A drone rental firm needs an FPV quadcopter: a small four-rotor aircraft flown through its own nose camera. Film crews and survey teams hire it by the day, add their battery and a small payload, and often bring it back after a crash. The firm repairs units between hires and keeps common propellers, motors, boards and cameras as spares, so these must fit. It flies outdoors in dry weather up to 35 °C, and is also run on the bench after repairs.

It is a middle-priced product. The maker is a small drone workshop that assembles by hand. It can't wind motor coils, and it can pay for four moulding tools at most.

| Need | Target or limit |
|---|---|
| Yearly volume | 2,000 |
| Propellers | 7 inch, on M5 shafts |
| Lift in short climbs | 21 N per rotor at 21,000 rpm |
| Payload | 1.5 kg; 25 N with the battery |
| Battery | six lithium cells, 25.2 V full, XT60 plug |
| Hover with payload, 6 Ah battery | at least 10 min |
| Mass without battery | at most 650 g |
| Room with propellers turning | 480 mm wide, 420 mm long |
| Knock at any rotor, up or down | 100 N without a break |
| Camera | 19 mm wide, M2 side screws; tilts from level to 35° up |
| Forward view free of propellers | 90° wide |
| Spare motors | four M3 screws on a 19 mm circle |
| Spare boards | 30.5 mm square pattern, M3 |
| Changing a broken rotor support | 20 min, no soldering |

The designer's answer:

**What the aircraft has to lift**

The deck load is 25 N, or 2.55 kg. The pieces weigh about 609 g; leads, solder and the boards' components add an estimated 36 g. With this airframe of 0.645 kg, take-off mass is 3.2 kg and each rotor hovers at 7.8 N. Four rotors at 21 N give 84 N, 2.7 times the weight. In that climb the battery and payload press on their deck with about 67 N. Even with all of it at the vent holes, the plate sees 67 × 15 / 16 = 63 MPa of roughly 500 MPa. The 100 N knock is the worst case for whatever holds a rotor.

**Placing four 178 mm discs**

1. *Motor positions.* The front motors stand 248 mm apart, the rear ones 230 mm, and front to rear is 186 mm. On each side the front and rear discs clear by 8 mm. Over the turning propellers this takes 426 × 364 mm. Using the full 420 mm of length would add about 17 mm to each front arm's lever and let it bend about 1.6 times as far.

2. *A wider front pair.* From the lens front, at 40° of tilt, the blades leave 105° clear in plan. With the front pair as narrow as the rear, 97° would be left.

3. *Battery on top.* Slung underneath, it would need legs and would take every hard landing. The top plate is 226 × 40 × 2 mm, with 180 mm between its end notches. The propeller hubs end 10 mm below it. The aircraft stands on its lower screw heads. A hook-and-loop strap of 20 × 250 mm, looped round the plate, holds the pack. In plan the rear discs pass 6 mm from the plate's edge, so a loose strap end could reach a blade; a sliding loop holds that end against the pack, large or small.

**Arms that break and come off**

4. *Four separate arms.* A one-piece frame needs a blank of about 278 × 216 mm, and one broken arm scraps it and brings the electronics off. Here each root is clamped between two 3 mm plates by two M3 screws into knurled nuts. A 3.6 mm fork passes round the board-stack screw, so the arm pulls out with that screw only eased. The motor leads run over the arm under tape and cross above the centre plate, so they stay soldered.

5. *Arm section, 14 × 6 mm.* The lever from motor to clamp is 104 mm and the section modulus is 84 mm³. Full thrust gives 21 × 104 / 84 = 26 MPa; the knock gives 124 MPa.

6. *Plate material.* Plates and arms are carbon-epoxy twill of 55 GPa, the arms cut along the weave. An arm rises 0.6 mm at full thrust, and the knock's 124 MPa is a quarter of the plate's bending strength of roughly 500 MPa. Phenolic laminate is cheaper and routes more easily, but at about 7 GPa the same arm would rise 4.5 mm, and the knock would exceed its strength of roughly 100 MPa.

**Turning the propellers at 21,000 rpm**

7. *Direct drive at 1300 rpm/V.* At 21,000 rpm the back-EMF is 16.2 V, which leaves 6 V of a nominal 22.2 V for losses. A 1000 rpm/V winding would need 21 V and leave almost nothing.

8. *Torque.* The propeller takes an estimated 0.25 N m at full thrust. At 7.3 mN m/A that is 34 A, between the motor's 25 A lasting and 45 A peak. Full lift is therefore for bursts; the lasting 0.18 N m gives about 15 N.

9. *Motor build.* Wound stators are bought, because the shop can't wind. Base and bell are 7075-T6. A mild-steel ring with a 1.2 mm wall carries 14 magnets, set by a comb in the bell. Two 684 bearings sit in the base. Thrust runs through propeller nut, shaft, end screw and lower bearing to a step in the base, then through four M3 screws into the arm.

10. *Propellers.* Three-blade, two of each hand, in PA6-GF30. A ground 4.99 mm stem on the shaft centres the 5 mm bore, and an M5 flanged lock nut clamps the hub.

**Power and heat between the decks**

11. *One four-channel speed controller.* Four single controllers on the arms would sit where the knocks land and get in the way of an arm change. The flight controller rides above it on the same screws, with silicone grommets under both. The stack stands 29.5 mm above the centre plate, so 35 mm standoffs leave 5.5 mm over the screw ends.

12. *Battery current.* At full lift the shafts take 4 × 0.25 N m × 2,200 rad/s = 2.2 kW, about 99 A at 22.2 V before losses. The plug and leads are rated for 60 A lasting and 140 A in bursts, so the flight controller takes back the throttle to keep the mean under 60 A and bursts of ten seconds under 140 A. A 1000 µF, 35 V capacitor lies across the supply.

13. *Heat sink.* A finned 6061 plate lies on the speed controller through a 2 mm insulating pad. In a climb at the motors' lasting torque, an estimated 18 W at 0.5 W/K gives a 36 K rise. In still air it sheds only about 0.1 W/K, so on a 35 °C day 7.5 W brings it to 110 °C, where it cuts back its power.

**Camera and radios at the ends**

14. *Camera.* Two 2 mm side plates hold it on M2 screws. An arc slot clamps the angle and stops it at 0° and 40°. At 40° the lens rim rises just past the underside of the top plate, so the nose notch is needed.

15. *Tail mount.* A soft TPU moulding grips the rear standoffs and carries both antennas. The control antenna lies across the tail, below the propellers. Carbon conducts, and the centre plate ends about 5 mm from this antenna's axis, so its range is to be tested.

**How it is made**

- Plates, arms and lips: routed from carbon sheet; each outline comes from one set-up. The edges are wet-sanded round, or they would cut the strap and the leads' insulation.
- Standoffs, motor bases, bells, rings and shafts: turned. Bases and bells are then milled, and shafts hardened and ground.
- Heat sink: milled.
- Propellers and tail mount: moulded, three tools in all. The propellers' drafted hubs are gated in the middle, then reamed.
- Boards: etched and reflowed.
- Bought: stators, magnets, bearings, camera, radios, antennas, plug, battery strap, fasteners and the current-limiting adapter, which isn't in the model yet.

**Assembly and repair**

1. Build and balance the motors.
2. Press the nuts into the centre plate, lay on arms and base plate, and drive the arm and stack screws.
3. Fit standoffs and end lips, then the motors.
4. Fit the speed controller; solder on the motor leads, battery leads and capacitor; wrap the arms. Tie the battery leads to the two standoffs behind the boards, so that a pull on the plug doesn't reach the pads.
5. Add heat sink, flight controller and lock nuts. The harness sockets have 9, 3, 5 and 4 ways, so plugs can't be swapped.
6. Fit transmitter, receiver, tail mount and camera.
7. Close the top plate with eight screws and loop the battery strap round it. Solder the plug to the battery leads. Propellers go on last.

To change an arm: cut the tape, take out four motor screws and two arm screws, ease the stack screw and pull.

**Check against the brief**

| Target | Verdict |
|---|---|
| 2,000 a year, four moulds at most | three moulds: met; shop hours not costed, to be added up for 2,000 aircraft before release |
| 7 inch propellers, M5 | 2 × 88.9 = 178 mm, 5 mm bore on an M5 shaft: met |
| 21 N at 21,000 rpm | 34 A of 45 A peak; to be tested |
| 1.5 kg payload, 25 N in all | 2.7 times the weight in thrust; to be tested. The strap is sized for the pack alone: the payload needs its own, still to be drawn |
| Six cells, XT60 | 25.2 V on a 35 V capacitor, XT60 plug: met |
| 10 min hover | 4.8 Ah used at an estimated 25 A is 11.5 min; to be tested |
| 650 g | about 645 g by sum, only 5 g under the limit. A payload strap like the battery's adds about 7 g and the lacquer a little more, which breaks the limit: the plates must be lightened by a few grams, then the aircraft weighed |
| 480 × 420 mm | 426 × 364 mm: met |
| 100 N knock | 124 MPa in carbon plate of roughly 500 MPa: met for the arm; the clamp at its root and the motor's shaft and bearings are to be worked out |
| Tilt to 35° | 0 to 40°: met |
| 90° clear view | 105° in plan: met |
| Motor, board and camera patterns | four M3 on 19 mm, M3 on 30.5 mm square, M2 at 19 mm width: met |
| Arm change | no soldering: met; 20 min to be tested |
| Outdoors at 35 °C | speed controller at about 71 °C in a climb at the lasting torque, hotter in full-lift bursts: to be tested; long bench runs need a fan |
| Middle price | not costed: parts and labour are to be summed, and the buyer asked for a price limit |

Other weak spots: the boards are open to rain and grit, and need a protective lacquer that isn't specified so far. There is no fuse; pulling the plug isolates the aircraft. A crash can leave a short that sets the leads or the pack alight when the battery goes back on, so each aircraft must come with a current-limiting XT60 adapter for the first power-up after a crash or repair, with the propellers off. Until that adapter is chosen and added, this hazard stays open. The strap's free end is kept from the blades only while the loop is over it, so the pilot must check the loop before each flight; a label on the strap has to be added to say so.

design.py (build123d, millimetres) builds the pieces and their assembly, and ends with product, the parts list, where each made piece names the folder of its shop programs. Its other words: bodies: what moves as one, the first standing still; joins: how the copies of a body hold; joints: a tree, each at 0 in the pose drawn; holds_by: the pair that keeps a setting, or hand, or load; stops: copies that meet at the end of a range; cables: drawn only; order: each copy with the way it comes from, and how far; show: about six seconds of the product at work; in_place: wound, tied or threaded where it sits; carries: the load of its use; yearly: how many are made in a year; spec: the ratings, loads, sizes and flows of such a product; drives: what moves each axis; tools: tool points with their payload; balances: it walks, flies, swims or balances; tolerances: datums, sizes and fits that matter, by piece. Part 1 of 2:

FILE: design.py
"""7 inch FPV quadcopter. The nose points to -y, +x is the aircraft's left, the origin lies under the board stack."""

from functools import cache
from math import atan, copysign, cos, degrees, radians, sin, sqrt, tan

from build123d import *


# ---- Fasteners
M3, M3_CLEAR, M2, M2_CLEAR = 3, 3.2, 2, 2.2
M3_CORE, M2_CORE, TAP_ROOM = 2.5, 1.6, 1.5  # tap drills, and how far they run past a thread
BUTTON_D, BUTTON_H = 5.7, 1.65  # ISO 7380 M3; the aircraft stands on these heads
CAP_HEAD = {M2: (3.8, 2, 1.5), M3: (5.5, 3, 2.5)}  # ISO 4762: diameter, height, key
STACK_SCREW_L, COUNTERBORE_D, COUNTERBORE_H = 40, 6.5, 1.5  # counterbores to DIN 974 keep the stack screws' heads off the ground
NUT_AF, NUT_H, LOCK_NUT_H = 5.5, 2.4, 4  # ISO 4032 and ISO 10511 M3
PRESS_NUT_HOLE, PRESS_NUT_D, PRESS_NUT_H, KNURL_L = 4.25, 5.56, 1.5, 1.5  # broaching nut KF2-M3, for a hole of 4.22 to 4.3 in laminate
KNURL_D = PRESS_NUT_HOLE + 0.09  # its knurl, 4.68 over the crests, cuts its own splines; it is drawn as a plain tight shank
WASHER_D, WASHER_T = 5, 0.3  # ISO 7089 M2

# ---- Decks, from the floor up
BASE_T, ARM_T, CENTRE_T, TOP_T = 3, 6, 3, 2
STANDOFF_D, STANDOFF_L, STANDOFF_THREAD = 6, 35, 8
Z_BASE = BUTTON_H
Z_ARM = Z_BASE + BASE_T
Z_CENTRE = Z_ARM + ARM_T
Z_DECK = Z_CENTRE + CENTRE_T
Z_TOP = Z_DECK + STANDOFF_L

# ---- Body in plan; places are those of the +x side
HALF_W, NOSE_Y, TAIL_Y, CORNER_R = 20, -107, 111, 4
END_POST_X, MID_POST_X, MID_POST_Y = 16, 12.75, 39.5
POSTS = [(END_POST_X, NOSE_Y), (MID_POST_X, -MID_POST_Y), (MID_POST_X, MID_POST_Y), (END_POST_X, TAIL_Y)]
NOTCH_X, NOSE_NOTCH_Y, TAIL_NOTCH_Y = 8.25, -83.5, 97
VENT_D, VENT_AT = 8, (10, 61)
TIE_SLOT, TIE_SLOT_Y = (7, 2.2), 74
STACK = 30.5 / 2  # 30.5 mm flight stack pattern
WAIST_X, WING_R = 31.3, 5
FRONT_LIP_T, REAR_LIP_T, LIP_L = 2.5, 1.5, 18

# ---- Arms: motor axis, direction from +x, and the outer and inner press nut
FRONT = dict(motor=(124, -87), angle=-32, nuts=[(28.7, -32.7), (26.4, -19.3)])
REAR = dict(motor=(115, 99), angle=40, nuts=[(26.7, 33.4), (26.4, 19.9)])
ARM_W, PAD_D, PAD_HOLE, NECK_R = 14, 30, 8, 14
ROOT_GAP, FORK_W = 0.15, 3.6  # from each root to the centre lines, and its fork round the stack screw
WRAP_T, WRAP_FROM, WRAP_TO = 0.3, 21, 97  # along the arm from the motor axis

# ---- Motor, size 2807; heights from the underside of its base
MOTOR_D, MOTOR_H, SHAFT_TOP = 33.4, 21, 36
MOTOR_PCD, LOBE_R, LOBE_T, HUB_D = 19, 3.1, 4.2, 14  # four M3 on a 19 mm circle
STATOR_D, STATOR_BORE, STATOR_H, STATOR_Z, TEETH = 28, 12, 7, 7, 12
YOKE_D, TOOTH_W, SHOE_T, SLOT_OPENING = 15.6, 2.4, 0.9, 1.6  # the magnets drive the teeth to 1.7 T
COIL_FROM, COIL_TO, COIL_W, COIL_HEAD = 8.4, 12.6, 4.2, 2.1
GLUE = 0.04  # bond line, on the diameter
BEARING_BORE, BEARING_D, BEARING_W = 4, 9, 4  # 684
BEARING_SEAT, BEARING_STEP = 9.02, 8  # the outer rings are bonded with retaining compound for 175 C, which holds as the hot boss opens
LOWER_BEARING_Z, BOSS_TOP = 1.5, 14.6
RING_BORE, RING_Z, RING_H = 31, 6, 11  # its wall of 1.2 returns the magnets' flux at 1.6 T
MAGNETS, MAGNET_W, MAGNET_H, AIR_GAP = 14, 4.5, 8, 0.3  # poles alternate
COMB_H, COMB_SLOT = 1.2, MAGNET_W + 0.1  # fingers on the bell's spigot set the pole pitch
SPIGOT_Z, SPIGOT_BORE, WEB_Z, SEAT_D = 14.7, 28.8, 17, 13
SPOKES, SPOKE_W, WINDOW_FROM, WINDOW_TO, WINDOW_R = 5, 2, 7.3, 13.7, 1.6
SHAFT_D, SHAFT_PRESS, SHAFT_STEP_D, COLLAR_D = 5, 0.025, 5.4, 7
JOURNAL_D, STEM_D = 3.99, 4.99  # the rotor slides out of its bearings; the ground stem passes through the bell and centres the propeller
THREAD_D = 4.976  # the largest major diameter of M5-6g; its tolerance lies under this
COLLAR_Z, STEM_TOP, THREAD_Z, END_PLAY = 15, 25.5, 26.7, 0.15
SHAFT_BORE, SHAFT_BORE_L, END_THREAD = 2, 10, 7
EDGE = 0.3  # lead-in chamfers

# ---- Propeller, 7 x 4 inch; its reamed 5 mm bore is a push fit on the M5 shaft's stem
BLADES, PITCH = 3, 101.6
PROP_HUB_D, PROP_HUB_H, PROP_BORE = 14, 7, 5
POCKETS, POCKET_D, POCKET_PCD, POCKET_DEPTH = 6, 2, 9.6, 5
BLADE_Z, BLADE_RISE, CAMBER = 3.3, 5.4, 0.035
TRAILING_EDGE = 0.4  # its thickness; the nose is round. Glass-filled nylon fills this edge, and keeps the thin blades stiff
# radius, leading edge, trailing edge, thickness
BLADE = [(4.2, 4.2, -4.4, 3), (8, 6, -7, 2.9), (13, 7.5, -8.8, 2.6), (21, 8.3, -9.4, 2.3), (32, 8.5, -9.3, 2.1), (47, 8.2, -8.6, 1.8),
         (62, 7.2, -7.1, 1.5), (75, 5.5, -5, 1.15), (84, 3.4, -3.3, 0.9), (88.9, 1.8, -2.1, 0.8)]
PROP_NUT_FLANGE, PROP_NUT_AF, PROP_NUT_H = 11.8, 8, 7  # DIN 6926 M5; drawn to 1 kN, which grips 1.4 N m and presses the hub with 11 MPa

# name, arm, side, hand (1: anticlockwise from above), angle of a blade, angle of a spoke
ROTORS = [("front left", FRONT, 1, -1, 45.5, 30), ("front right", FRONT, -1, 1, 23.7, 60),
          ("rear right", REAR, -1, -1, 27.6, 18), ("rear left", REAR, 1, 1, 29, 54)]

# ---- Board stack
BOARD_T, BOARD_HOLE = 1.6, 4
GROMMET_D, GROMMET_H, GROMMET_BORE = 6.5, 8, 3.1
SINK_RISE = 6.5  # the heat sink's corners lie between the two boards' grommets
GROMMET_LIP = (GROMMET_H - BOARD_T) / 2
Z_GROMMET = Z_DECK + NUT_H
Z_ESC = Z_GROMMET + GROMMET_LIP
Z_FC = Z_ESC + GROMMET_H + SINK_RISE
ESC_X, ESC_Y = 23.5, 21.5
ESC_TAB_X, ESC_TAB_Y, ESC_NOSE_X, ESC_NOSE_Y = 17, 30.5, 8.5, -26  # tabs for battery pads and shunts, and for the harness socket
PHASE_X, PHASE_Y = 21.3, (2.7, 8, 13.3)
BATTERY_PAD, CAPACITOR_PADS = (13, 26), [(4.3, 24), (7.5, 24)]  # the capacitor's plus and minus
PHASE_HOLE, BATTERY_HOLE, CAPACITOR_HOLE = 1.8, 3, 1.2  # plated, in the solder pads
FC_SIZE = 39
HARNESS_X, CAMERA_SOCKET_X, VTX_SOCKET_X, RX_SOCKET_X = 4, -6.2, 4.6, -4.1  # JST SH sockets of 9, 3, 5 and 4 ways, so that no two can be swapped
SOCKET_PITCH, SOCKET_H = 1, 1.5
CAPACITOR_D, CAPACITOR_L, CAPACITOR_Y, CAPACITOR_PITCH = 12.5, 20, 35, 5

# ---- Heat sink on the speed controller, and the insulating pad under it
GAP_PAD_T, SINK_BASE, SINK_SEAT, SINK_HOLE = 2, 1.2, 6, 3.4
SINK_SIZE, SINK_RELIEF = 2 * STACK + SINK_SEAT, GROMMET_LIP - GAP_PAD_T
SINK_H, RELIEF_D = SINK_RELIEF + SINK_RISE, GROMMET_D + 0.8
CHANNELS, CHANNEL_W, CHANNEL_PITCH, FIN_TOP = 5, 3, 4.4, SINK_H - 1.2  # cut both ways; the fins end 0.8 under the flight controller's coils

# ---- Camera, 19 mm micro size
CAMERA_W, CAMERA_FRONT, CAMERA_BACK, LENS_D, LENS_L = 19, 4, 8, 15, 21
CAMERA_Y, CAMERA_Z, TILT, TILT_MOST, LOCK_R = -88, 30, 20, 40, 5.5
CHEEK_T, TAB_PLAY = 2, 0.3
FOOT_TAB, HEAD_TAB, HEAD_TAB_H = (-93, -81), (-80, -72), 1  # from y to y

# ---- Radios
VTX_SIZE, VTX_H, VTX_Y, VTX_PATTERN = 29, 9, 74, 20
VTX_PORT_Z, MMCX_X, MMCX_L = 3.8, 10, 4
RX_SIZE, RX_AT, TAPE_T = (11, 17, 4), (-8.5, 97.7), 1
UFL_Y, UFL_D, UFL_H = 6, 2.8, 2  # U.FL socket and plug, outside the receiver's sleeve
SLEEVE_D, SLEEVE_BORE, SLEEVE_H, MOUNT_WALL, MOUNT_DRAFT = 9, 5.8, 24, 2.4, 0.6
AERIAL_Y, AERIAL_Z, AERIAL_LEAN, AERIAL_L, AERIAL_HEAD, STALK_D = 108.7, 31, 45, 64.5, (16, 13.5), 3.2
SMA_D, SMA_AF, SMA_FLANGE, SMA_L, SMA_NUT, SMA_TAIL = 6.35, 8, 2, 11.4, 1.8, 8  # SMA bulkhead jack, 1/4-36
SMA_REACH = 5.3  # of the antenna's coupling nut; MIL-STD-348 asks for 5.54 of free thread, and 6.7 is left
PAD_REACH, SMA_HOLE, KEY_GAP, KEY_W, KEY_H = 7, 6.4, SMA_AF + 0.05, 2.4, 2.4  # the mount's pad, and two ribs under it that key the jack's hexagon
DIPOLE_Y, DIPOLE_Z, DIPOLE_SPAN, DIPOLE_HUB, WHIP_D, WHIP_TIP = 118.3, 17.5, 130, (4, 44), 2, (3, 20)
SMA_WASHER_D, SMA_WASHER_T = 10, 0.5
CRADLE_X, CRADLE_W, CRADLE_D, CRADLE_H, CRADLE_SLOT = 8.5, 8, 4.4, 2.7, (3.2, 1.2)  # two cradles for the T antenna, each with a slot for a cable tie

# ---- Battery plug, XT60
PLUG_W, PLUG_T, PLUG_L, PLUG_PINS, CAP_L = 15.6, 8.2, 16, 7.2, 6
PLUG_AT, PLUG_LEAN, PLUG_TILT, PLUG_TURN = (3.4, 110.5, 60), 22, 8, 6

# ---- Battery strap, drawn closed round the place of a pack as wide as the deck
STRAP_W, STRAP_T, PACK_H = 20, 1.5, 45
STRAP_END, STRAP_LOOP_X, STRAP_LOOP_W, STRAP_LOOP_T = (-14, 8), -6, 10, 0.8  # the free end laps the strap from this height at the side to this x on top

# ---- Leads, outside diameters
PHASE_WIRE, BATTERY_WIRE, CAPACITOR_WIRE, SIGNAL_WIRE, SOLDER_D = 2.2, 4.4, 1.6, 0.8, 2.8
TIE_W, TIE_T, TIE_Z, LEAD_SLOPE = 2.5, 1, 31.5, 0.55  # where the battery leads are tied to the standoffs
LEAD_X = MID_POST_X - (STANDOFF_D + BATTERY_WIRE) / 2

ON_FLOOR = (Align.CENTER, Align.CENTER, Align.MIN)
HANGING = (Align.CENTER, Align.CENTER, Align.MAX)


def both_sides(places):
    return [(side * x, y) for x, y in places for side in (1, -1)]


STACK_HOLES = both_sides([(STACK, -STACK), (STACK, STACK)])
NUT_HOLES = both_sides(FRONT["nuts"] + REAR["nuts"])
POST_HOLES = both_sides(POSTS)
VTX_HOLES = both_sides([(VTX_PATTERN / 2, VTX_Y + way * VTX_PATTERN / 2) for way in (-1, 1)])


def outline(corners):
    """A face from its corners (x, y, radius), anticlockwise."""
    with BuildSketch() as sketch:
        Polygon(*[(x, y) for x, y, _ in corners], align=None)
        for x, y, radius in corners:
            if radius:
                fillet(sketch.vertices().sort_by_distance((x, y, 0))[0], radius)
    return sketch.sketch


def symmetric(half):
    """A face from the corners of its +x half, nose first."""
    return outline(half + [(-x, y, radius) for x, y, radius in reversed(half)])


def turned(profile):
    """A solid of revolution about z from its (radius, z) corners."""
    with BuildPart() as part:
        with BuildSketch(Plane.XZ):
            Polygon(*profile, align=None)
        revolve(axis=Axis.Z)
    return part.part


def tab_slots(tab):
    """Slots for one tab of each camera plate. The play lies outboard: the camera's screws draw the tabs against the inner walls."""
    with BuildSketch() as sketch:
        with Locations(*both_sides([((CAMERA_W + CHEEK_T + TAB_PLAY) / 2, sum(tab) / 2)])):
            SlotCenterToCenter(tab[1] - tab[0], CHEEK_T + TAB_PLAY, rotation=90)
    return sketch.sketch


# ======== Frame plates
# 3K twill carbon-epoxy plate, 0/90, 55 GPa, the arms cut along the weave: an arm rises 0.6 mm under full thrust and rings at 115 Hz. Phenolic (4.5 mm, 42 Hz) is not fit to fly.
LAMINATE = "carbon fibre laminate"


def make_top_plate():
    ear_y = NOSE_Y - CORNER_R * (1 + sqrt(2))
    with BuildPart() as plate:
        with BuildSketch():
            add(symmetric([(NOTCH_X, NOSE_NOTCH_Y, 5), (NOTCH_X, ear_y + HALF_W - NOTCH_X, 3), (HALF_W, ear_y, CORNER_R),
                           (HALF_W, TAIL_Y + CORNER_R, CORNER_R), (NOTCH_X, TAIL_Y + CORNER_R, 2), (NOTCH_X, TAIL_NOTCH_Y, 3)]))
            with Locations(*POST_HOLES):
                Circle(M3_CLEAR / 2, mode=Mode.SUBTRACT)
            with Locations(*both_sides([VENT_AT])):
                Circle(VENT_D / 2, mode=Mode.SUBTRACT)
            with Locations((0, TIE_SLOT_Y)):
                SlotOverall(*TIE_SLOT, mode=Mode.SUBTRACT)
        extrude(amount=TOP_T)
        # Pockets in the underside for the camera plates' tabs
        extrude(tab_slots(HEAD_TAB), HEAD_TAB_H + 0.2, mode=Mode.SUBTRACT)
    return plate.part


def wing():
    """The corners that centre plate and base plate share, round the press nuts."""
    (front_x, front_y), (rear_x, rear_y) = FRONT["nuts"][0], REAR["nuts"][0]
    return [(front_x + WING_R + 0.5, front_y - WING_R, WING_R), (WAIST_X, -10, 40), (WAIST_X, 10, 40), (rear_x + WING_R + 0.5, rear_y + WING_R, WING_R)]


def make_centre_plate():
    neck, sides = HALF_W - 2, wing()
    with BuildPart() as plate:
        with BuildSketch():
            add(symmetric([(HALF_W, NOSE_Y - CORNER_R, CORNER_R), (HALF_W, -96, 10), (neck, -88, 10), (neck, sides[0][1], 3), *sides,
                           (neck, sides[-1][1], 3), (neck, 92, 10), (HALF_W, 100, 10), (HALF_W, TAIL_Y + CORNER_R, CORNER_R)]))
            with Locations(*POST_HOLES, *STACK_HOLES):
                Circle(M3_CLEAR / 2, mode=Mode.SUBTRACT)
            with Locations(*NUT_HOLES):
                Circle(PRESS_NUT_HOLE / 2, mode=Mode.SUBTRACT)
            # Transmitter holes, tab slots and windows for air and lightness
            with Locations(*VTX_HOLES):
                Circle(M2_CLEAR / 2, mode=Mode.SUBTRACT)
            add(tab_slots(FOOT_TAB), mode=Mode.SUBTRACT)
            with Locations((0, -60)):
                RectangleRounded(16, 24, 5, mode=Mode.SUBTRACT)
            with Locations((0, VTX_Y)):
                SlotOverall(22, 11, rotation=90, mode=Mode.SUBTRACT)
            with Locations((0, -88), (0, 0)):
                Circle(5, mode=Mode.SUBTRACT)
        extrude(amount=CENTRE_T)
    return plate.part


def make_base_plate():
    """Clamps the arm roots from below"""
    sides = wing()
    with BuildPart() as plate:
        with BuildSketch():
            add(symmetric([(11, -26, 8), (22, sides[0][1], 4), *sides, (21, sides[-1][1], 4), (11, 26, 8)]))
            with Locations(*NUT_HOLES, *STACK_HOLES):
                Circle(M3_CLEAR / 2, mode=Mode.SUBTRACT)
            Circle(5, mode=Mode.SUBTRACT)
        extrude(amount=BASE_T)
        with Locations(-Plane.XY), Locations(*STACK_HOLES):
            Hole(COUNTERBORE_D / 2, COUNTERBORE_H)
    return plate.part


def lip_plate(thickness):
    """A doubler under an end of the centre plate; the origin lies between its screws"""
    with BuildPart() as plate:
        with BuildSketch():
            add(symmetric([(HALF_W, -CORNER_R, CORNER_R), (HALF_W, 5, 4), (8, LIP_L - CORNER_R - 1, 4)]))
            with Locations(*both_sides([(END_POST_X, 0)])):
                Circle(M3_CLEAR / 2, mode=Mode.SUBTRACT)
            with Locations((0, 4)):
                SlotOverall(16, 6, mode=Mode.SUBTRACT)
        extrude(amount=thickness)
    return plate.part


def make_front_lip():
    return lip_plate(FRONT_LIP_T)


def make_rear_lip():
    return lip_plate(REAR_LIP_T)


def arm_place(arm):
    """The motor axis of a +x arm, with x pointing outward along the arm."""
    return Pos(*arm["motor"]) * Rot(0, 0, arm["angle"])


def in_arm(arm, x, y):
    """A place of the body's plan in the arm's own coordinates."""
    point = (arm_place(arm).inverse() * Pos(x, y)).position
    return point.X, point.Y


def arm_plate(arm, shank, root):
    """The motor axis is the origin. shank: where its left and right edge end; root: the corners between them, in the body's plan.
    The arm of the -x side is the same piece turned over."""
    (left, left_r), (right, right_r) = shank
    with BuildPart() as plate:
        with BuildSketch() as plan:
            add(outline([(0, ARM_W / 2, 0), (-left, ARM_W / 2, left_r), *[(*in_arm(arm, x, y), r) for x, y, r in root], (-right, -ARM_W / 2, right_r), (0, -ARM_W / 2, 0)]))
            Circle(PAD_D / 2)
            fillet(plan.vertices().filter_by_position(Axis.X, -PAD_D / 2, -PAD_D / 4), NECK_R)
            Circle(PAD_HOLE / 2, mode=Mode.SUBTRACT)
            with PolarLocations(MOTOR_PCD / 2, 4, 45):
                Circle(M3_CLEAR / 2, mode=Mode.SUBTRACT)
            with Locations(*[in_arm(arm, x, y) for x, y in arm["nuts"]]):
                Circle(M3_CLEAR / 2, mode=Mode.SUBTRACT)
            # With its two screws out and the stack screw eased, the arm pulls out and the boards stay on
            fork_x, fork_y = in_arm(arm, STACK, copysign(STACK, arm["angle"]))
            with Locations((fork_x - STACK, fork_y)):
                SlotCenterToCenter(2 * STACK, FORK_W, mode=Mode.SUBTRACT)
            fillet(plan.vertices().filter_by(lambda v: v.X < fork_x - FORK_W and abs(abs(v.Y - fork_y) - FORK_W / 2) < 0.001), 0.6)
        extrude(amount=ARM_T)
    return plate.part


def make_front_arm():
    # The roots all but meet on the centre lines, between the plates
    return arm_plate(FRONT, [(104, 4), (103, 12)], [(30, -14, 4), (8, -ROOT_GAP, 2), (ROOT_GAP, -ROOT_GAP, 1), (ROOT_GAP, -12, 2), (25, -37.5, 5)])


def make_rear_arm():
    return arm_plate(REAR, [(104, 2), (106, 20)], [(23.5, 38.2, 4), (ROOT_GAP, 11, 2), (ROOT_GAP, 3, 0), (4, ROOT_GAP, 1), (9, ROOT_GAP, 2), (28.5, 14, 6)])


def make_camera_plate():
    """x is the aircraft's y, y the height over the centre plate; the decks clamp its shoulders"""
    high, relief, pivot = STANDOFF_L, 1.1, (CAMERA_Y, CAMERA_Z - Z_DECK)
    with BuildPart() as plate:
        with BuildSketch():
            add(outline([(-99, 0, 1), (-72, 0, 1), (-76, 16, 12), (-67, high, 1), (-88, high, 3), (-101, 19, 6)]))
            for (start, end), y, reach in ((FOOT_TAB, 0, TAB_PLAY - CENTRE_T), (HEAD_TAB, high, HEAD_TAB_H)):
                with Locations(((start + end) / 2, y + reach / 2)):
                    Rectangle(end - start, abs(reach))
                with Locations((start - relief, y), (end + relief, y)):
                    Circle(relief, mode=Mode.SUBTRACT)
            with Locations(pivot):
                Circle(M2_CLEAR / 2, mode=Mode.SUBTRACT)
            # The lock screw's slot, whose ends are the tilt stops
            spare = (M2_CLEAR - M2) / 2 / radians(LOCK_R)
            SlotArc(Edge.make_circle(LOCK_R, Plane(pivot), spare - TILT_MOST, -spare), M2_CLEAR, mode=Mode.SUBTRACT)
        extrude(amount=CHEEK_T)
    return plate.part


def make_standoff():
    with BuildPart() as post:
        Cylinder(STANDOFF_D / 2, STANDOFF_L, align=ON_FLOOR)
        chamfer(post.edges().filter_by(GeomType.CIRCLE), EDGE)
        with Locations(Plane.XY.offset(STANDOFF_L), -Plane.XY):
            Hole(M3 / 2, STANDOFF_THREAD)
            Hole(M3_CORE / 2, STANDOFF_THREAD + TAP_ROOM)
    return post.part


def make_arm_wrap():
    """Cloth tape wound round the arm and its three leads; x runs along the arm."""
    half, crown = ARM_W / 2, 1.5 * PHASE_WIRE + 0.3
    with BuildPart() as wrap:
        with BuildSketch(Plane.YZ):
            for skin, mode in ((WRAP_T, Mode.ADD), (0, Mode.SUBTRACT)):
                top = PHASE_WIRE + 0.2 + skin
                add(outline([(half + skin, -ARM_T - skin, skin), (half + skin, skin / 2, skin), (crown + skin / 2, top, 1 + skin),
                             (-crown - skin / 2, top, 1 + skin), (-half - skin, skin / 2, skin), (-half - skin, -ARM_T - skin, skin)]), mode=mode)
        extrude(amount=WRAP_TO - WRAP_FROM)
    return wrap.part


# ======== Motor
def base_profile():
    hub, boss, seat, step = HUB_D / 2, (STATOR_BORE - GLUE) / 2, BEARING_SEAT / 2, BEARING_STEP / 2
    lower, upper = LOWER_BEARING_Z + BEARING_W, BOSS_TOP - BEARING_W
    return [(seat + EDGE, 0), (hub, 0), (hub, STATOR_Z), (boss, STATOR_Z), (boss, BOSS_TOP - EDGE), (boss - EDGE, BOSS_TOP), (seat + EDGE, BOSS_TOP),
            (seat, BOSS_TOP - EDGE), (seat, upper), (step, upper), (step, lower), (seat, lower), (seat, EDGE)]


def make_motor_base():
    with BuildPart() as base:
        with BuildSketch() as foot:
            Circle(HUB_D / 2 + 0.5)
            for angle in (45, 135):
                SlotCenterToCenter(MOTOR_PCD, 2 * LOBE_R, rotation=angle)
            fillet(foot.vertices().filter_by(lambda v: Vector(v).length < HUB_D / 2 + 0.6 and min(abs(v.X), abs(v.Y)) > 0.1), 2.1)
            Circle(STATOR_BORE / 2, mode=Mode.SUBTRACT)
            with PolarLocations(MOTOR_PCD / 2, 4, 45):
                Circle(M3 / 2, mode=Mode.SUBTRACT)
        extrude(amount=LOBE_T)
        add(turned(base_profile()))
    return base.part


def make_stator_core():
    with BuildPart() as core:
        with BuildSketch():
            Circle(STATOR_D / 2)
            Circle(STATOR_D / 2 - SHOE_T, mode=Mode.SUBTRACT)
            with PolarLocations(STATOR_D / 2, TEETH, 180 / TEETH):
                Rectangle(3 * SHOE_T, SLOT_OPENING, mode=Mode.SUBTRACT)
            with PolarLocations((STATOR_D - SHOE_T) / 4, TEETH):
                Rectangle((STATOR_D - SHOE_T) / 2, TOOTH_W)
            Circle(YOKE_D / 2)
            Circle(STATOR_BORE / 2, mode=Mode.SUBTRACT)
        extrude(amount=STATOR_H)
    return core.part


def make_winding():
    """Twelve coils, and the ring of end wires that links them under the core."""
    with BuildPart() as coil:
        with BuildSketch(Plane.YZ.offset(COIL_FROM)):
            with Locations((0, STATOR_H / 2)):
                SlotOverall(STATOR_H + 2 * COIL_HEAD, COIL_W, rotation=90)
                Rectangle(TOOTH_W, STATOR_H, mode=Mode.SUBTRACT)
        extrude(amount=COIL_TO - COIL_FROM)
    with BuildPart() as winding:
        with PolarLocations(0, TEETH):
            add(coil.part)
        add(turned([(COIL_FROM + 0.6, -1.5), (COIL_FROM + 1.6, -1.5), (COIL_FROM + 1.6, -0.5), (COIL_FROM + 0.6, -0.5)]))
    return winding.part


def bell_profile():
    bore, rim, spigot, tips = SHAFT_D / 2, MOTOR_D / 2, (RING_BORE - GLUE) / 2, SPIGOT_Z - COMB_H
    return [(bore + EDGE, WEB_Z), (SPIGOT_BORE / 2 - 1, WEB_Z), (SPIGOT_BORE / 2, WEB_Z - 1),
            (SPIGOT_BORE / 2, tips), (spigot - EDGE, tips), (spigot, tips + EDGE), (spigot, RING_Z + RING_H), (rim, RING_Z + RING_H),
            (rim, 18.2), (rim - 0.8, 19), (SEAT_D / 2 + 0.5, 20), (SEAT_D / 2, MOTOR_H), (bore, MOTOR_H), (bore, WEB_Z + EDGE)]


def bell_windows():
    with BuildSketch() as windows:
        Circle(WINDOW_TO)
        Circle(WINDOW_FROM, mode=Mode.SUBTRACT)
        with PolarLocations(WINDOW_TO, SPOKES):
            Rectangle(2 * WINDOW_TO - 2, SPOKE_W, mode=Mode.SUBTRACT)
        fillet(windows.vertices(), WINDOW_R)
    return windows.sketch


def make_bell():
    with BuildPart() as bell:
        add(turned(bell_profile()))
        extrude(bell_windows(), MOTOR_H, mode=Mode.SUBTRACT)
        with BuildSketch():  # a slot for the head of each magnet
            with PolarLocations(SPIGOT_BORE / 2, MAGNETS):
                Rectangle(MOTOR_D - SPIGOT_BORE, COMB_SLOT)
        extrude(amount=SPIGOT_Z, mode=Mode.SUBTRACT)
    return bell.part


def make_flux_ring():
    with BuildPart() as ring:
        with BuildSketch():
            Circle(MOTOR_D / 2)
            Circle(RING_BORE / 2, mode=Mode.SUBTRACT)
        extrude(amount=RING_H)
    return ring.part


def make_magnet():
    inner, outer = STATOR_D / 2 + AIR_GAP, (RING_BORE - GLUE) / 2
    with BuildPart() as magnet:
        with BuildSketch():
            Circle(outer)
            Circle(inner, mode=Mode.SUBTRACT)
            Rectangle(MOTOR_D, MAGNET_W, align=(Align.MIN, Align.CENTER), mode=Mode.INTERSECT)
        extrude(amount=MAGNET_H)
    return magnet.part


def shaft_profile():
    """The outside, from the lower end up: journal, step for the inner ring, collar, press seat, propeller seat, M5 thread."""
    end, journal, seat, stem = LOWER_BEARING_Z - END_PLAY, JOURNAL_D / 2, (SHAFT_D + SHAFT_PRESS) / 2, STEM_D / 2
    return [(journal - EDGE, end), (journal, end + EDGE), (journal, BOSS_TOP), (SHAFT_STEP_D / 2, BOSS_TOP), (SHAFT_STEP_D / 2, COLLAR_Z),
            (COLLAR_D / 2, COLLAR_Z), (COLLAR_D / 2, WEB_Z), (seat, WEB_Z), (seat, MOTOR_H - EDGE), (stem, MOTOR_H),
            (stem, STEM_TOP - EDGE), (THREAD_D / 2, STEM_TOP), (THREAD_D / 2, SHAFT_TOP - 0.5), (THREAD_D / 2 - 0.5, SHAFT_TOP)]


def make_shaft():
    end = LOWER_BEARING_Z - END_PLAY
    with BuildPart() as shaft:
        add(turned([(0, end), *shaft_profile(), (0, SHAFT_TOP)]))
        with Locations((0, 0, SHAFT_TOP)):
            Hole(SHAFT_BORE / 2, SHAFT_BORE_L)
        with Locations(-Plane.XY.offset(end)):
            Hole(M2 / 2, END_THREAD)
            Hole(M2_CORE / 2, END_THREAD + TAP_ROOM)
    return shaft.part


def make_inner_ring():
    return turned([(BEARING_BORE / 2, 0), (2.8, 0), (2.8, BEARING_W), (BEARING_BORE / 2, BEARING_W)])


def make_outer_ring():
    """With its balls and shields."""
    shield, land, outside = 2.85, 3.7, BEARING_D / 2
    return turned([(land, 0), (outside, 0), (outside, BEARING_W), (land, BEARING_W), (land, BEARING_W - EDGE), (shield, BEARING_W - EDGE), (shield, EDGE), (land, EDGE)])


# ======== Propellers
def blade_line(row, side, hand):
    """Points (y, z) from leading to trailing edge: side 1 the back, -1 the face, 0 the camber line. Near the root the hub's height limits the pitch."""
    radius, lead, trail, thick = row
    chord = lead - trail
    rise = min(chord * PITCH / radians(360 * radius), BLADE_RISE, chord * tan(radians(22)))
    points = []
    for s in ((k / 8) ** 2 for k in range(9)):
        section = (thick - TRAILING_EDGE * 0.6) * 2.6 * sqrt(s) * (1 - s) + TRAILING_EDGE * sqrt(s)
        z = BLADE_Z + rise * (0.5 - s) + 4 * CAMBER * chord * s * (1 - s)
        points.append((hand * (lead - s * chord), z + side * section / 2))
    return points


def propeller(hand):
    with BuildPart() as blade:
        for row in BLADE:
            round_the_nose = blade_line(row, 1, hand)[:0:-1] + blade_line(row, -1, hand)
            with BuildSketch(Plane.YZ.offset(row[0])):
                with BuildLine():
                    add(Edge.make_spline([Vector(point) for point in round_the_nose], parameters=list(range(len(round_the_nose)))))
                    Line(round_the_nose[-1], round_the_nose[0])
                make_face()
        loft()
    draft = PROP_HUB_H * tan(radians(0.6))
    with BuildPart() as prop:
        Cone(PROP_HUB_D / 2, PROP_HUB_D / 2 - draft, PROP_HUB_H, align=ON_FLOOR)
        with PolarLocations(0, BLADES):
            add(blade.part)
        with Locations(-Plane.XY):
            CounterSinkHole(PROP_BORE / 2, PROP_BORE / 2 + EDGE, counter_sink_angle=90)
        with PolarLocations(POCKET_PCD / 2, POCKETS, 30):
            Cone(POCKET_D / 2, POCKET_D / 2 - draft, POCKET_DEPTH, align=ON_FLOOR, mode=Mode.SUBTRACT)
    return prop.part


def make_propeller_cw():
    return propeller(-1)


def make_propeller_ccw():
    return propeller(1)


def make_prop_nut():
    with BuildPart() as nut:
        with BuildSketch():
            RegularPolygon(PROP_NUT_AF / 2, 6, major_radius=False)
        extrude(amount=5)
        add(turned([(0, 0), (PROP_NUT_FLANGE / 2, 0), (PROP_NUT_FLANGE / 2, 1), (3.8, 1.8), (3.8, PROP_NUT_H - 0.6), (3.4, PROP_NUT_H),
                    (3.05, PROP_NUT_H), (3.05, PROP_NUT_H - 0.4), (0, PROP_NUT_H - 0.4)]))  # the rim is rolled over the nylon ring
        Hole(SHAFT_D / 2)
    return nut.part


# ======== Boards
def board(half, *wire_holes):
    with BuildPart() as pcb:
        with BuildSketch():
            add(symmetric(half))
            with Locations(*STACK_HOLES):
                Circle(BOARD_HOLE / 2, mode=Mode.SUBTRACT)
            for places, d in wire_holes:
                with Locations(*places):
                    Circle(d / 2, mode=Mode.SUBTRACT)
        extrude(amount=BOARD_T)
    return pcb.part


def make_speed_controller():
    return board([(ESC_NOSE_X, ESC_NOSE_Y, 1.5), (ESC_NOSE_X, -ESC_Y, 1), (ESC_X, -ESC_Y, 4), (ESC_X, ESC_Y, 4), (ESC_TAB_X, ESC_Y, 1), (ESC_TAB_X, ESC_TAB_Y, 2)],
                 (both_sides([(PHASE_X, end * y) for y in PHASE_Y for end in (1, -1)]), PHASE_HOLE), (both_sides([BATTERY_PAD]), BATTERY_HOLE), (CAPACITOR_PADS, CAPACITOR_HOLE))


def make_flight_controller():
    return board([(FC_SIZE / 2, -FC_SIZE / 2, 3), (FC_SIZE / 2, FC_SIZE / 2, 3)])


def sink_foot():
    """The cross between the grommets, which covers the upper twelve MOSFETs."""
    edge, arm = SINK_SIZE / 2, STACK - RELIEF_D / 2
    return symmetric([(arm, -edge, 0), (arm, -arm, RELIEF_D / 2), (edge, -arm, 0), (edge, arm, 0), (arm, arm, RELIEF_D / 2), (arm, edge, 0)])


def make_heat_sink():
    """Rides on the stack screws; the lock nuts press it on its pad through the upper grommets"""
    with BuildPart() as sink:
        with BuildSketch(Plane.XY.offset(SINK_RELIEF)):
            RectangleRounded(SINK_SIZE, SINK_SIZE, SINK_SEAT / 2)
        extrude(amount=SINK_RISE)
        extrude(sink_foot(), SINK_RELIEF)
        with BuildSketch(Plane.XY.offset(FIN_TOP)):  # leaves a seat for a grommet at each corner
            for angle in (0, 90):
                Rectangle(2 * STACK - SINK_SEAT, SINK_SIZE, rotation=angle)
        extrude(amount=SINK_H, mode=Mode.SUBTRACT)
        with BuildSketch(Plane.XY.offset(SINK_BASE)):
            with GridLocations(CHANNEL_PITCH, 1, CHANNELS, 1):
                Rectangle(CHANNEL_W, SINK_SIZE)
            with GridLocations(1, CHANNEL_PITCH, 1, CHANNELS):
                Rectangle(SINK_SIZE, CHANNEL_W)
        extrude(amount=SINK_H, mode=Mode.SUBTRACT)
        with Locations(-Plane.XY.offset(SINK_RELIEF)), Locations(*STACK_HOLES):
            CounterSinkHole(SINK_HOLE / 2, SINK_HOLE / 2 + EDGE, counter_sink_angle=90)
    return sink.part


def make_thermal_pad():
    """Soft as putty, so that it lies on the board between the parts; their prints in it aren't drawn"""
    with BuildPart() as pad:
        extrude(sink_foot(), GAP_PAD_T)
    return pad.part


def make_grommet():
    bore, rim, neck, lip = GROMMET_BORE / 2, GROMMET_D / 2, BOARD_HOLE / 2, GROMMET_LIP
    return turned([(bore, 0), (rim - 0.7, 0), (rim, 1), (rim, lip), (neck, lip), (neck, GROMMET_H - lip), (rim, GROMMET_H - lip),
                   (rim, GROMMET_H - 1), (rim - 0.7, GROMMET_H), (bore, GROMMET_H)])


def make_capacitor():
    can = CAPACITOR_D / 2
    return turned([(0, 0), (can - 0.5, 0), (can, 0.5), (can, 2), (can - 0.5, 2.7), (can, 3.4), (can, CAPACITOR_L - 0.5), (can - 0.5, CAPACITOR_L), (0, CAPACITOR_L)])


# ======== Camera and radios
def make_camera():
    """The pivot is the x axis; it looks along -y."""
    with BuildPart() as case:
        with BuildSketch(Plane.XZ.offset(-CAMERA_BACK)):
            RectangleRounded(CAMERA_W, CAMERA_W, 2.5)
        extrude(amount=CAMERA_BACK + CAMERA_FRONT)
        chamfer(case.faces().sort_by(Axis.Y)[0].edges(), 0.8)
        for side in (1, -1):
            with Locations(*[Plane((side * CAMERA_W / 2, y, 0), z_dir=(side, 0, 0)) for y in (0, LOCK_R)]):
                Hole(M2 / 2, 4.5)
        with Locations((0, CAMERA_BACK, 4)):  # its socket
            Box(6, 4, 3, mode=Mode.SUBTRACT)
    return case.part


def make_lens():
    """M12 lens in its holder, along z from the camera's pivot."""
    rim = LENS_D / 2
    with BuildPart() as lens:
        add(turned([(0, CAMERA_FRONT), (7, CAMERA_FRONT), (7, 9), (rim, 9), (rim, 11), (6, 11), (6, 13), (7, 14), (7, 17), (rim, 17),
                    (rim, LENS_L - 0.6), (rim - 0.6, LENS_L), (5.8, LENS_L), (5, LENS_L - 1.2), (0, LENS_L - 1.2)]))
        with Locations((0, 0, LENS_L - 10)):
            Sphere(10, arc_size1=60, align=None)
    return lens.part


def make_transmitter():
    with BuildPart() as case:
        with BuildSketch():
            RectangleRounded(VTX_SIZE, VTX_SIZE, 2.5)
        extrude(amount=VTX_H)
        with Locations((0, 0, VTX_H)), GridLocations(3, 1, 8, 1):  # cooling fins
            Box(1.7, VTX_SIZE, 3, align=HANGING, mode=Mode.SUBTRACT)
        with Locations(-Plane.XY), GridLocations(VTX_PATTERN, VTX_PATTERN, 2, 2):
            Hole(M2 / 2, 4.5)
        with Locations((VTX_SIZE / 2, 0, VTX_PORT_Z)):  # its five-way socket faces the frame's open side
            Box(6, 7, 3, mode=Mode.SUBTRACT)
        with Locations(Plane((MMCX_X, VTX_SIZE / 2, VTX_PORT_Z), z_dir=(0, 1, 0))):  # MMCX jack and plug
            Cylinder(1.7, MMCX_L, align=ON_FLOOR)
    return case.part


def make_receiver():
    with BuildPart() as sleeve:
        Box(*RX_SIZE, align=ON_FLOOR)
        fillet(sleeve.edges().filter_by(Axis.Y), 1)
        with Locations((0, UFL_Y, RX_SIZE[2])):
            Cylinder(UFL_D / 2, UFL_H, align=ON_FLOOR)
    return sleeve.part


def make_receiver_tape():
    with BuildPart() as tape:
        Box(RX_SIZE[0] - 2, RX_SIZE[1] - 2, TAPE_T, align=ON_FLOOR)
    return tape.part


MOUNT_PAD = Plane((0, AERIAL_Y - TAIL_Y, AERIAL_Z - Z_DECK), x_dir=(1, 0, 0), z_dir=(0, sin(radians(AERIAL_LEAN)), cos(radians(AERIAL_LEAN))))
MOUNT_REAR = DIPOLE_Y - TAIL_Y - CRADLE_D / 2 - CRADLE_SLOT[1]


def on_pad(along, up):
    """(y, z) of a point so far down the pad's slope from the jack, and so far over its underside."""
    return tuple(MOUNT_PAD.from_local_coords((0, along, up)))[1:]


def mount_wall():
    """Corners (y, z) of the rear wall and of the leaning pad for the SMA jack."""
    shoulder, knee = on_pad(6.1, MOUNT_WALL), on_pad(5.6, 0)  # each leaves the wall some draft
    return [(MOUNT_REAR - MOUNT_WALL, 0), (MOUNT_REAR, 0), shoulder, on_pad(-PAD_REACH, MOUNT_WALL), on_pad(-PAD_REACH, 0), knee]


def feed_notch():
    """The way through the mount's wall for the T antenna's feed and its plug."""
    with BuildSketch(Plane.XZ.offset(-SLEEVE_D)) as notch:
        Trapezoid(5, 6.5, 85, align=(Align.CENTER, Align.MIN))
    return notch.sketch


def make_tail_mount():
    """Grips the rear standoffs and carries both antennas; the origin lies between its sleeves"""
    seat_y, seat_z, (slot_w, slot_t) = DIPOLE_Y - TAIL_Y, DIPOLE_Z - Z_DECK, CRADLE_SLOT
    notch = feed_notch()
    with BuildPart() as mount:
        with BuildSketch():
            with Locations(*both_sides([(CRADLE_X, seat_y + CRADLE_D / 2)])):
                Rectangle(CRADLE_W, CRADLE_D + slot_t + MOUNT_WALL / 2, align=(Align.CENTER, Align.MAX))
            with Locations(*both_sides([(CRADLE_X, MOUNT_REAR + slot_t / 2)])):
                Rectangle(slot_w, slot_t, mode=Mode.SUBTRACT)
        extrude(amount=CRADLE_H)
        with Locations((0, seat_y, seat_z)):
            Cylinder(DIPOLE_HUB[0] / 2, DIPOLE_HUB[1], rotation=(0, 90, 0), mode=Mode.SUBTRACT)
        with BuildSketch(Plane.YZ):
            Polygon(*mount_wall(), align=None)
        extrude(amount=END_POST_X - 0.5, both=True)
        with Locations(*both_sides([(END_POST_X, 0)])):
            Cone(SLEEVE_D / 2, SLEEVE_D / 2 - SLEEVE_H * tan(radians(MOUNT_DRAFT)), SLEEVE_H, align=ON_FLOOR)
            Hole(SLEEVE_BORE / 2)
        for side in (1, -1):
            with BuildSketch(Plane.YZ.offset(side * KEY_GAP / 2)):
                Polygon(on_pad(-PAD_REACH + 0.5, 0), on_pad(-PAD_REACH + 0.8 + KEY_H, -KEY_H), on_pad(9, -KEY_H), on_pad(6, 0.5), align=None)
            extrude(amount=KEY_W, dir=(side, 0, 0))
        with Locations(MOUNT_PAD.offset(MOUNT_WALL)):
            Hole(SMA_HOLE / 2, MOUNT_WALL)
        extrude(notch, SLEEVE_D, mode=Mode.SUBTRACT)
    return mount.part


def make_antenna_tie():
    """Drawn tight round a cradle and the T antenna, its head underneath; the origin lies under the cradle"""
    with BuildPart() as tie:
        with BuildSketch(Plane.YZ):
            for skin, mode in ((TIE_T, Mode.ADD), (0, Mode.SUBTRACT)):
                half, top, crown = CRADLE_D / 2 + skin, DIPOLE_Z - Z_DECK + DIPOLE_HUB[0] / 2 + skin, DIPOLE_HUB[0] / 2 + skin
                add(outline([(half, -skin, skin), (half, top, crown), (-half, top, crown), (-half, -skin, skin)]), mode=mode)
        extrude(amount=TIE_W / 2, both=True)
        with Locations((0, 0, -TIE_T / 2)):
            Box(4.5, 3.6, 4, align=HANGING)
    return tie.part


def hexagon(across, height, z=0):
    with BuildPart() as prism:
        with BuildSketch(Plane.XY.offset(z)):
            RegularPolygon(across / 2, 6, major_radius=False)
        extrude(amount=height)
    return prism.part


def make_sma_jack():
    """Bulkhead jack of the transmitter's pigtail; its flange bears at z = 0."""
    with BuildPart() as jack:
        add(turned([(0, -SMA_TAIL), (1.6, -SMA_TAIL), (1.6, -4), (2.6, -4), (2.6, 0), (SMA_D / 2, 0), (SMA_D / 2, SMA_L), (0, SMA_L)]))
        add(hexagon(SMA_AF, SMA_FLANGE, -SMA_FLANGE))
    return jack.part


def make_sma_washer():
    """Spreads the load on the soft mount; its teeth are left off"""
    bore, rim = SMA_D / 2 + 0.1, SMA_WASHER_D / 2
    return turned([(bore, 0), (rim, 0), (rim, SMA_WASHER_T), (bore, SMA_WASHER_T)])


def make_sma_nut():
    with BuildPart() as nut:
        add(hexagon(SMA_AF, SMA_NUT))
        Hole(SMA_D / 2)
    return nut.part


def make_video_antenna():
    """Along z from the jack's flange."""
    top, (head_d, head_l), mouth = AERIAL_L, AERIAL_HEAD, SMA_L - SMA_REACH
    with BuildPart() as antenna:
        add(hexagon(SMA_AF, 7.5, mouth))
        add(turned([(0, SMA_L), (2.8, SMA_L), (2.8, 16), (STALK_D / 2, 18), (STALK_D / 2, top - head_l - 3), (3, top - head_l), (0, top - head_l)]))
        with Locations((0, 0, top)):
            Cylinder(head_d / 2, head_l, align=HANGING)
        fillet(antenna.edges().filter_by(GeomType.CIRCLE).filter_by(lambda e: abs(e.radius - head_d / 2) < 0.01), 1.2)
        add(turned([(head_d / 2 - 2, top - 0.4), (head_d / 2 - 1.5, top - 0.4), (head_d / 2 - 1.5, top), (head_d / 2 - 2, top)]), mode=Mode.SUBTRACT)  # seam of its lid
        Cylinder(SMA_D / 2, SMA_L, align=ON_FLOOR, mode=Mode.SUBTRACT)
    return antenna.part


def make_t_antenna():
    """The dipole lies along z."""
    end, hub, tip = DIPOLE_SPAN / 2, DIPOLE_HUB[1] / 2, DIPOLE_SPAN / 2 - WHIP_TIP[1]
    half = [(DIPOLE_HUB[0] / 2, hub - 6), (WHIP_D / 2, hub + 6), (WHIP_D / 2, tip - 3), (WHIP_TIP[0] / 2, tip), (WHIP_TIP[0] / 2, end - 0.7), (0.8, end), (0, end)]
    return turned([(r, -z) for r, z in reversed(half)] + half)


# ======== Battery plug
def plug_section(inset):
    """XT60: the bevelled side, +x, is minus."""
    w, t, bevel = PLUG_W / 2 - inset, PLUG_T / 2 - inset, 2.6 - inset / 2
    return outline([(-w, t, 0.6), (-w, -t, 0.6), (w - bevel, -t, 0.6), (w, bevel - t, 0.6), (w, t - bevel, 0.6), (w - bevel, t, 0.6)])


def make_battery_plug():
    with BuildPart() as shell:
        extrude(plug_section(0), PLUG_L)
        with BuildSketch(Plane.XY.offset(PLUG_L)):
            add(plug_section(0.8))
        extrude(amount=-PLUG_L / 2, mode=Mode.SUBTRACT)
        with Locations(*[(-1, side * PLUG_T / 2, PLUG_L / 2 - 1) for side in (1, -1)]):  # sunk grip panels
            Box(PLUG_W - 5, 0.6, PLUG_L - 5, mode=Mode.SUBTRACT)
        pin = make_plug_pin()
        with Locations((0, 0, PLUG_L / 2)), GridLocations(PLUG_PINS, 1, 2, 1):
            add(pin, mode=Mode.SUBTRACT)
    return shell.part


def make_plug_pin():
    """3.5 mm split contact; the shell is moulded round its collar."""
    with BuildPart() as pin:
        add(turned([(0, -PLUG_L / 2), (1.75, -PLUG_L / 2), (1.75, -5), (2.2, -5), (2.2, -3), (1.75, -3), (1.75, 6), (1.2, 6.8), (0, 6.8)]))
        with Locations((0, 0, 2)):
            Box(0.4, 4, 5, align=ON_FLOOR, mode=Mode.SUBTRACT)
    return pin.part


def make_plug_cap():
    with BuildPart() as cap:
        extrude(plug_section(0), CAP_L)
        with GridLocations(PLUG_PINS, 1, 2, 1):
            Hole(BATTERY_WIRE / 2 + 0.1)
    return cap.part


def make_cable_tie():
    """Lies aslant round a standoff, the origin, and a battery lead, so that a pull on the plug doesn't reach the pads."""
    with BuildPart() as tie:
        with BuildSketch():
            with Locations((-2.5, 6.2)):
                Rectangle(4.5, 3.6)
            for skin, mode in ((TIE_T, Mode.ADD), (0, Mode.SUBTRACT)):
                post, wire = STANDOFF_D / 2 + skin, -STANDOFF_D / 2 - BATTERY_WIRE - skin
                add(outline([(post, -4.7 - skin, 2.5 + skin), (post, 4.7 + skin, 2.5 + skin), (wire, 3.2 + skin, 2 + skin), (wire, -3.2 - skin, 2 + skin)]), mode=mode)
        extrude(amount=TIE_W / 2, both=True)
    return tie.part


# ======== Battery strap
def strap_line(skin):
    """Section round the top plate and the pack's place; the origin lies on the plate's underside."""
    half, top = HALF_W + skin, TOP_T + PACK_H + skin
    return outline([(half, -skin, skin), (half, top, 3 + skin), (-half, top, 3 + skin), (-half, -skin, skin)])


def make_battery_strap():
    with BuildPart() as strap:
        with BuildSketch(Plane.XZ):
            add(strap_line(2 * STRAP_T))
            with Locations(STRAP_END):
                Rectangle(2 * HALF_W, 2 * PACK_H, align=(Align.MIN, Align.MIN), mode=Mode.INTERSECT)
            add(strap_line(STRAP_T))
            add(strap_line(0), mode=Mode.SUBTRACT)
        extrude(amount=STRAP_W / 2, both=True)
    return strap.part


def make_strap_loop():
    """Slides along the strap and holds its free end against the pack"""
    with BuildPart() as loop:
        with BuildSketch(Plane.YZ):
            Rectangle(STRAP_W + 2 * STRAP_LOOP_T, 2 * STRAP_T + 2 * STRAP_LOOP_T)
            Rectangle(STRAP_W, 2 * STRAP_T, mode=Mode.SUBTRACT)
        extrude(amount=STRAP_LOOP_W / 2, both=True)
    return loop.part


# ======== Standard fasteners
@cache
def button_screw(length):
    with BuildPart() as screw:
        with BuildSketch(Plane.XZ):
            with BuildLine():
                Polyline((1.3, BUTTON_H), (0, BUTTON_H), (0, -length), (M3 / 2 - 0.35, -length), (M3 / 2, 0.35 - length), (M3 / 2, 0), (BUTTON_D / 2, 0), (BUTTON_D / 2, 0.25))
                RadiusArc((BUTTON_D / 2, 0.25), (1.3, BUTTON_H), -3.2)
            make_face()
        revolve(axis=Axis.Z)
        add(hexagon(2, 1.1, BUTTON_H - 1.1), mode=Mode.SUBTRACT)
    return screw.part


@cache
def cap_screw(length, d=M2):
    head, high, key = CAP_HEAD[d]
    with BuildPart() as screw:
        add(turned([(0, -length), (d / 2 - 0.25, -length), (d / 2, 0.25 - length), (d / 2, 0), (head / 2, 0), (head / 2, high - 0.2), (head / 2 - 0.15, high), (0, high)]))
        add(hexagon(key, 0.55 * high, 0.45 * high), mode=Mode.SUBTRACT)
    return screw.part


def make_washer():
    return turned([(M2_CLEAR / 2, 0), (WASHER_D / 2, 0), (WASHER_D / 2, WASHER_T), (M2_CLEAR / 2, WASHER_T)])


def make_press_nut():
    shank, rim = KNURL_D / 2, PRESS_NUT_D / 2
    return turned([(M3 / 2, -KNURL_L), (shank - 0.15, -KNURL_L), (shank, 0.15 - KNURL_L), (shank, 0), (rim, 0), (rim, PRESS_NUT_H - EDGE),
                   (rim - EDGE, PRESS_NUT_H), (M3 / 2, PRESS_NUT_H)])


def make_stack_nut():
    with BuildPart() as nut:
        add(hexagon(NUT_AF, NUT_H))
        Hole(M3 / 2)
    return nut.part


def make_lock_nut():
    with BuildPart() as nut:
        add(hexagon(NUT_AF, NUT_H))
        Cone(2.75, 2.2, LOCK_NUT_H, align=ON_FLOOR)
        Hole(M3 / 2)
    return nut.part


# ======== Places
UPSIDE_DOWN = Rot(180, 0, 0)
MOTORS = [Pos(side * arm["motor"][0], arm["motor"][1], Z_CENTRE) * Rot(0, 0, 90 - side * (90 - arm["angle"])) for _, arm, side, *_ in ROTORS]
BELLS = [Pos(motor.position) * Rot(0, 0, rotor[5]) for motor, rotor in zip(MOTORS, ROTORS)]
PROPS = [Pos(motor.position) * Pos(0, 0, MOTOR_H) * Rot(0, 0, rotor[4]) for motor, rotor in zip(MOTORS, ROTORS)]
BEARINGS = [motor * Pos(0, 0, z) for motor in MOTORS for z in (LOWER_BEARING_Z, BOSS_TOP - BEARING_W)]
ARM_SIDES = [Pos(0, 0, Z_ARM), Pos(0, 0, Z_CENTRE) * Rot(0, 180, 0)]
CAMERA = Pos(0, CAMERA_Y, CAMERA_Z) * Rot(-TILT, 0, 0)

CAMERA_SCREWS = [CAMERA * Pos(side * (CAMERA_W / 2 + CHEEK_T), y, 0) * Rot(0, side * 90, 0) for side in (1, -1) for y in (0, LOCK_R)]
JACK = Pos(0, TAIL_Y, Z_DECK) * MOUNT_PAD.location * Rot(0, 0, 90)
PLUG = Pos(*PLUG_AT) * Rot(0, PLUG_TILT, 0) * Rot(0, 0, PLUG_TURN) * Rot(-PLUG_LEAN, 0, 0)
TIES = [Pos(side * MID_POST_X, MID_POST_Y, TIE_Z) * Rot(degrees(atan(LEAD_SLOPE)) / 2 - 45, 90 - side * 90, 0) for side in (1, -1)]

if __name__ == "__main__":
    front_arm, rear_arm, camera_plate, standoff, wrap = make_front_arm(), make_rear_arm(), make_camera_plate(), make_standoff(), make_arm_wrap()
    base, core, winding, bell, ring = make_motor_base(), make_stator_core(), make_winding(), make_bell(), make_flux_ring()
    magnet, shaft, inner, outer, washer = make_magnet(), make_shaft(), make_inner_ring(), make_outer_ring(), make_washer()
    prop_cw, prop_ccw, prop_nut, grommet, pin = make_propeller_cw(), make_propeller_ccw(), make_prop_nut(), make_grommet(), make_plug_pin()
    press_nut, stack_nut, lock_nut, antenna_tie, tie = make_press_nut(), make_stack_nut(), make_lock_nut(), make_antenna_tie(), make_cable_tie()
    shaft_end = Pos(0, 0, LOWER_BEARING_Z - END_PLAY - WASHER_T)
    assembly = Compound(children=[
        Pos(0, 0, Z_CENTRE) * make_centre_plate(),  # Centre plate-1
        Pos(0, 0, Z_BASE) * make_base_plate(),  # Base plate-1
        Pos(0, 0, Z_TOP) * make_top_plate(),  # Top plate-1
        *[place * arm_place(FRONT) * front_arm for place in ARM_SIDES],  # Front arm
        *[place * arm_place(REAR) * rear_arm for place in ARM_SIDES],  # Rear arm
        Pos(0, NOSE_Y, Z_CENTRE - FRONT_LIP_T) * make_front_lip(),  # Front lip-1
        Pos(0, TAIL_Y, Z_CENTRE - REAR_LIP_T) * Rot(0, 0, 180) * make_rear_lip(),  # Rear lip-1
        *[Location(Plane.YZ.offset(x)) * Pos(0, Z_DECK) * camera_plate for x in (CAMERA_W / 2, -CAMERA_W / 2 - CHEEK_T)],  # Camera plate
        *[Pos(x, y, Z_DECK) * standoff for x, y in POST_HOLES],  # Standoff
        *[Pos(x, y, Z_DECK) * press_nut for x, y in NUT_HOLES],  # Press nut
        *[Pos(x, y, Z_BASE) * UPSIDE_DOWN * button_screw(14) for x, y in NUT_HOLES],  # Arm screw, thread lock
        *[Pos(x, y, Z_TOP + TOP_T) * button_screw(8) for x, y in POST_HOLES],  # Deck screw, thread lock
        *[Pos(x, y, Z_CENTRE) * UPSIDE_DOWN * button_screw(8) for x, y in POST_HOLES[2:6]],  # Deck screw, thread lock
        *[Pos(x, y, Z_CENTRE - FRONT_LIP_T) * UPSIDE_DOWN * button_screw(10) for x, y in POST_HOLES[:2]],  # Lip screw, thread lock
        *[Pos(x, y, Z_CENTRE - REAR_LIP_T) * UPSIDE_DOWN * button_screw(10) for x, y in POST_HOLES[6:]],  # Lip screw, thread lock
        *[motor * Pos(-WRAP_TO, 0, 0) * wrap for motor in MOTORS],  # Arm wrap
        *[motor * base for motor in MOTORS],  # Motor base
        *[motor * hole * Pos(0, 0, -ARM_T) * UPSIDE_DOWN * button_screw(10) for motor in MOTORS for hole in PolarLocations(MOTOR_PCD / 2, 4, 45)],  # Motor screw, thread lock
        *[motor * Pos(0, 0, STATOR_Z) * core for motor in MOTORS],  # Stator core
        *[motor * Pos(0, 0, STATOR_Z) * winding for motor in MOTORS],  # Stator winding
        *[place * outer for place in BEARINGS],  # Bearing outer ring
        *[place * inner for place in BEARINGS],  # Bearing inner ring
        *[place * bell for place in BELLS],  # Bell
        *[place * Pos(0, 0, RING_Z) * ring for place in BELLS],  # Flux ring
        *[place * Pos(0, 0, SPIGOT_Z - MAGNET_H) * Rot(0, 0, k * 360 / MAGNETS) * magnet for place in BELLS for k in range(MAGNETS)],  # Magnet
        *[place * shaft for place in BELLS],  # Motor shaft
        *[place * shaft_end * washer for place in BELLS],  # Washer
        *[place * shaft_end * UPSIDE_DOWN * cap_screw(6) for place in BELLS],  # Shaft screw, thread lock
        *[place * prop_cw for place in PROPS[::2]],  # Propeller CW
        *[place * prop_ccw for place in PROPS[1::2]],  # Propeller CCW
        *[place * Pos(0, 0, PROP_HUB_H) * prop_nut for place in PROPS],  # Prop nut
        *[Pos(x, y, Z_BASE + COUNTERBORE_H) * UPSIDE_DOWN * cap_screw(STACK_SCREW_L, M3) for x, y in STACK_HOLES],  # Stack screw, thread lock
        *[Pos(x, y, Z_DECK) * stack_nut for x, y in STACK_HOLES],  # Stack nut
        *[Pos(x, y, z - GROMMET_LIP) * grommet for z in (Z_ESC, Z_FC) for x, y in STACK_HOLES],  # Grommet
        *[Pos(x, y, Z_FC + BOARD_T + GROMMET_LIP) * lock_nut for x, y in STACK_HOLES],  # Lock nut
        Pos(0, 0, Z_ESC) * make_speed_controller(),  # Speed controller-1
        Pos(0, 0, Z_ESC + BOARD_T) * make_thermal_pad(),  # Thermal pad-1
        Pos(0, 0, Z_ESC + BOARD_T + GAP_PAD_T) * make_heat_sink(),  # Heat sink-1
        Pos(0, 0, Z_FC) * make_flight_controller(),  # Flight controller-1
        Pos(0, CAPACITOR_Y, Z_DECK + CAPACITOR_D / 2) * Rot(-90, 0, 0) * make_capacitor(),  # Capacitor-1
        CAMERA * make_camera(),  # Camera-1
        CAMERA * Rot(90, 0, 0) * make_lens(),  # Camera lens-1
        *[place * washer for place in CAMERA_SCREWS],  # Washer
        *[place * Pos(0, 0, WASHER_T) * cap_screw(6) for place in CAMERA_SCREWS],  # Camera screw, thread lock
        Pos(0, VTX_Y, Z_DECK) * make_transmitter(),  # Video transmitter-1
        *[Pos(x, y, Z_CENTRE) * UPSIDE_DOWN * cap_screw(6) for x, y in VTX_HOLES],  # Transmitter screw, thread lock
        Pos(*RX_AT, Z_DECK) * make_receiver_tape(),  # Receiver tape-1
        Pos(*RX_AT, Z_DECK + TAPE_T) * make_receiver(),  # Receiver-1
        Pos(0, TAIL_Y, Z_DECK) * make_tail_mount(),  # Tail mount-1
        JACK * make_sma_jack(),  # SMA jack-1
        JACK * Pos(0, 0, MOUNT_WALL) * make_sma_washer(),  # SMA washer-1
        JACK * Pos(0, 0, MOUNT_WALL + SMA_WASHER_T) * make_sma_nut(),  # SMA nut-1
        JACK * make_video_antenna(),  # Video antenna-1
        Pos(0, DIPOLE_Y, DIPOLE_Z) * Rot(0, 90, 0) * make_t_antenna(),  # T antenna-1
        *[Pos(side * CRADLE_X, DIPOLE_Y, Z_DECK) * antenna_tie for side in (1, -1)],  # Antenna tie
        PLUG * make_plug_cap(),  # Plug cap-1
        PLUG * Pos(0, 0, CAP_L) * make_battery_plug(),  # Battery plug-1
        *[PLUG * Pos(side * PLUG_PINS / 2, 0, CAP_L + PLUG_L / 2) * pin for side in (1, -1)],  # Plug pin
        *[place * tie for place in TIES],  # Cable tie
        Pos(0, 0, Z_TOP) * make_battery_strap(),  # Battery strap-1
        Pos(STRAP_LOOP_X, 0, Z_TOP + TOP_T + PACK_H + STRAP_T) * make_strap_loop(),  # Strap loop-1
    ])


# ======== Wiring
def lead(d, finish, *way):
    """A lead on the frame through (point, direction) pairs."""
    return {"d": d, "finish": finish, "through": [["frame", list(Vector(point)), list(Vector(toward).normalized())] for point, toward in way]}


def on(place, point, toward):
    return (place * Pos(point)).position, (place * Pos(toward)).position - place.position
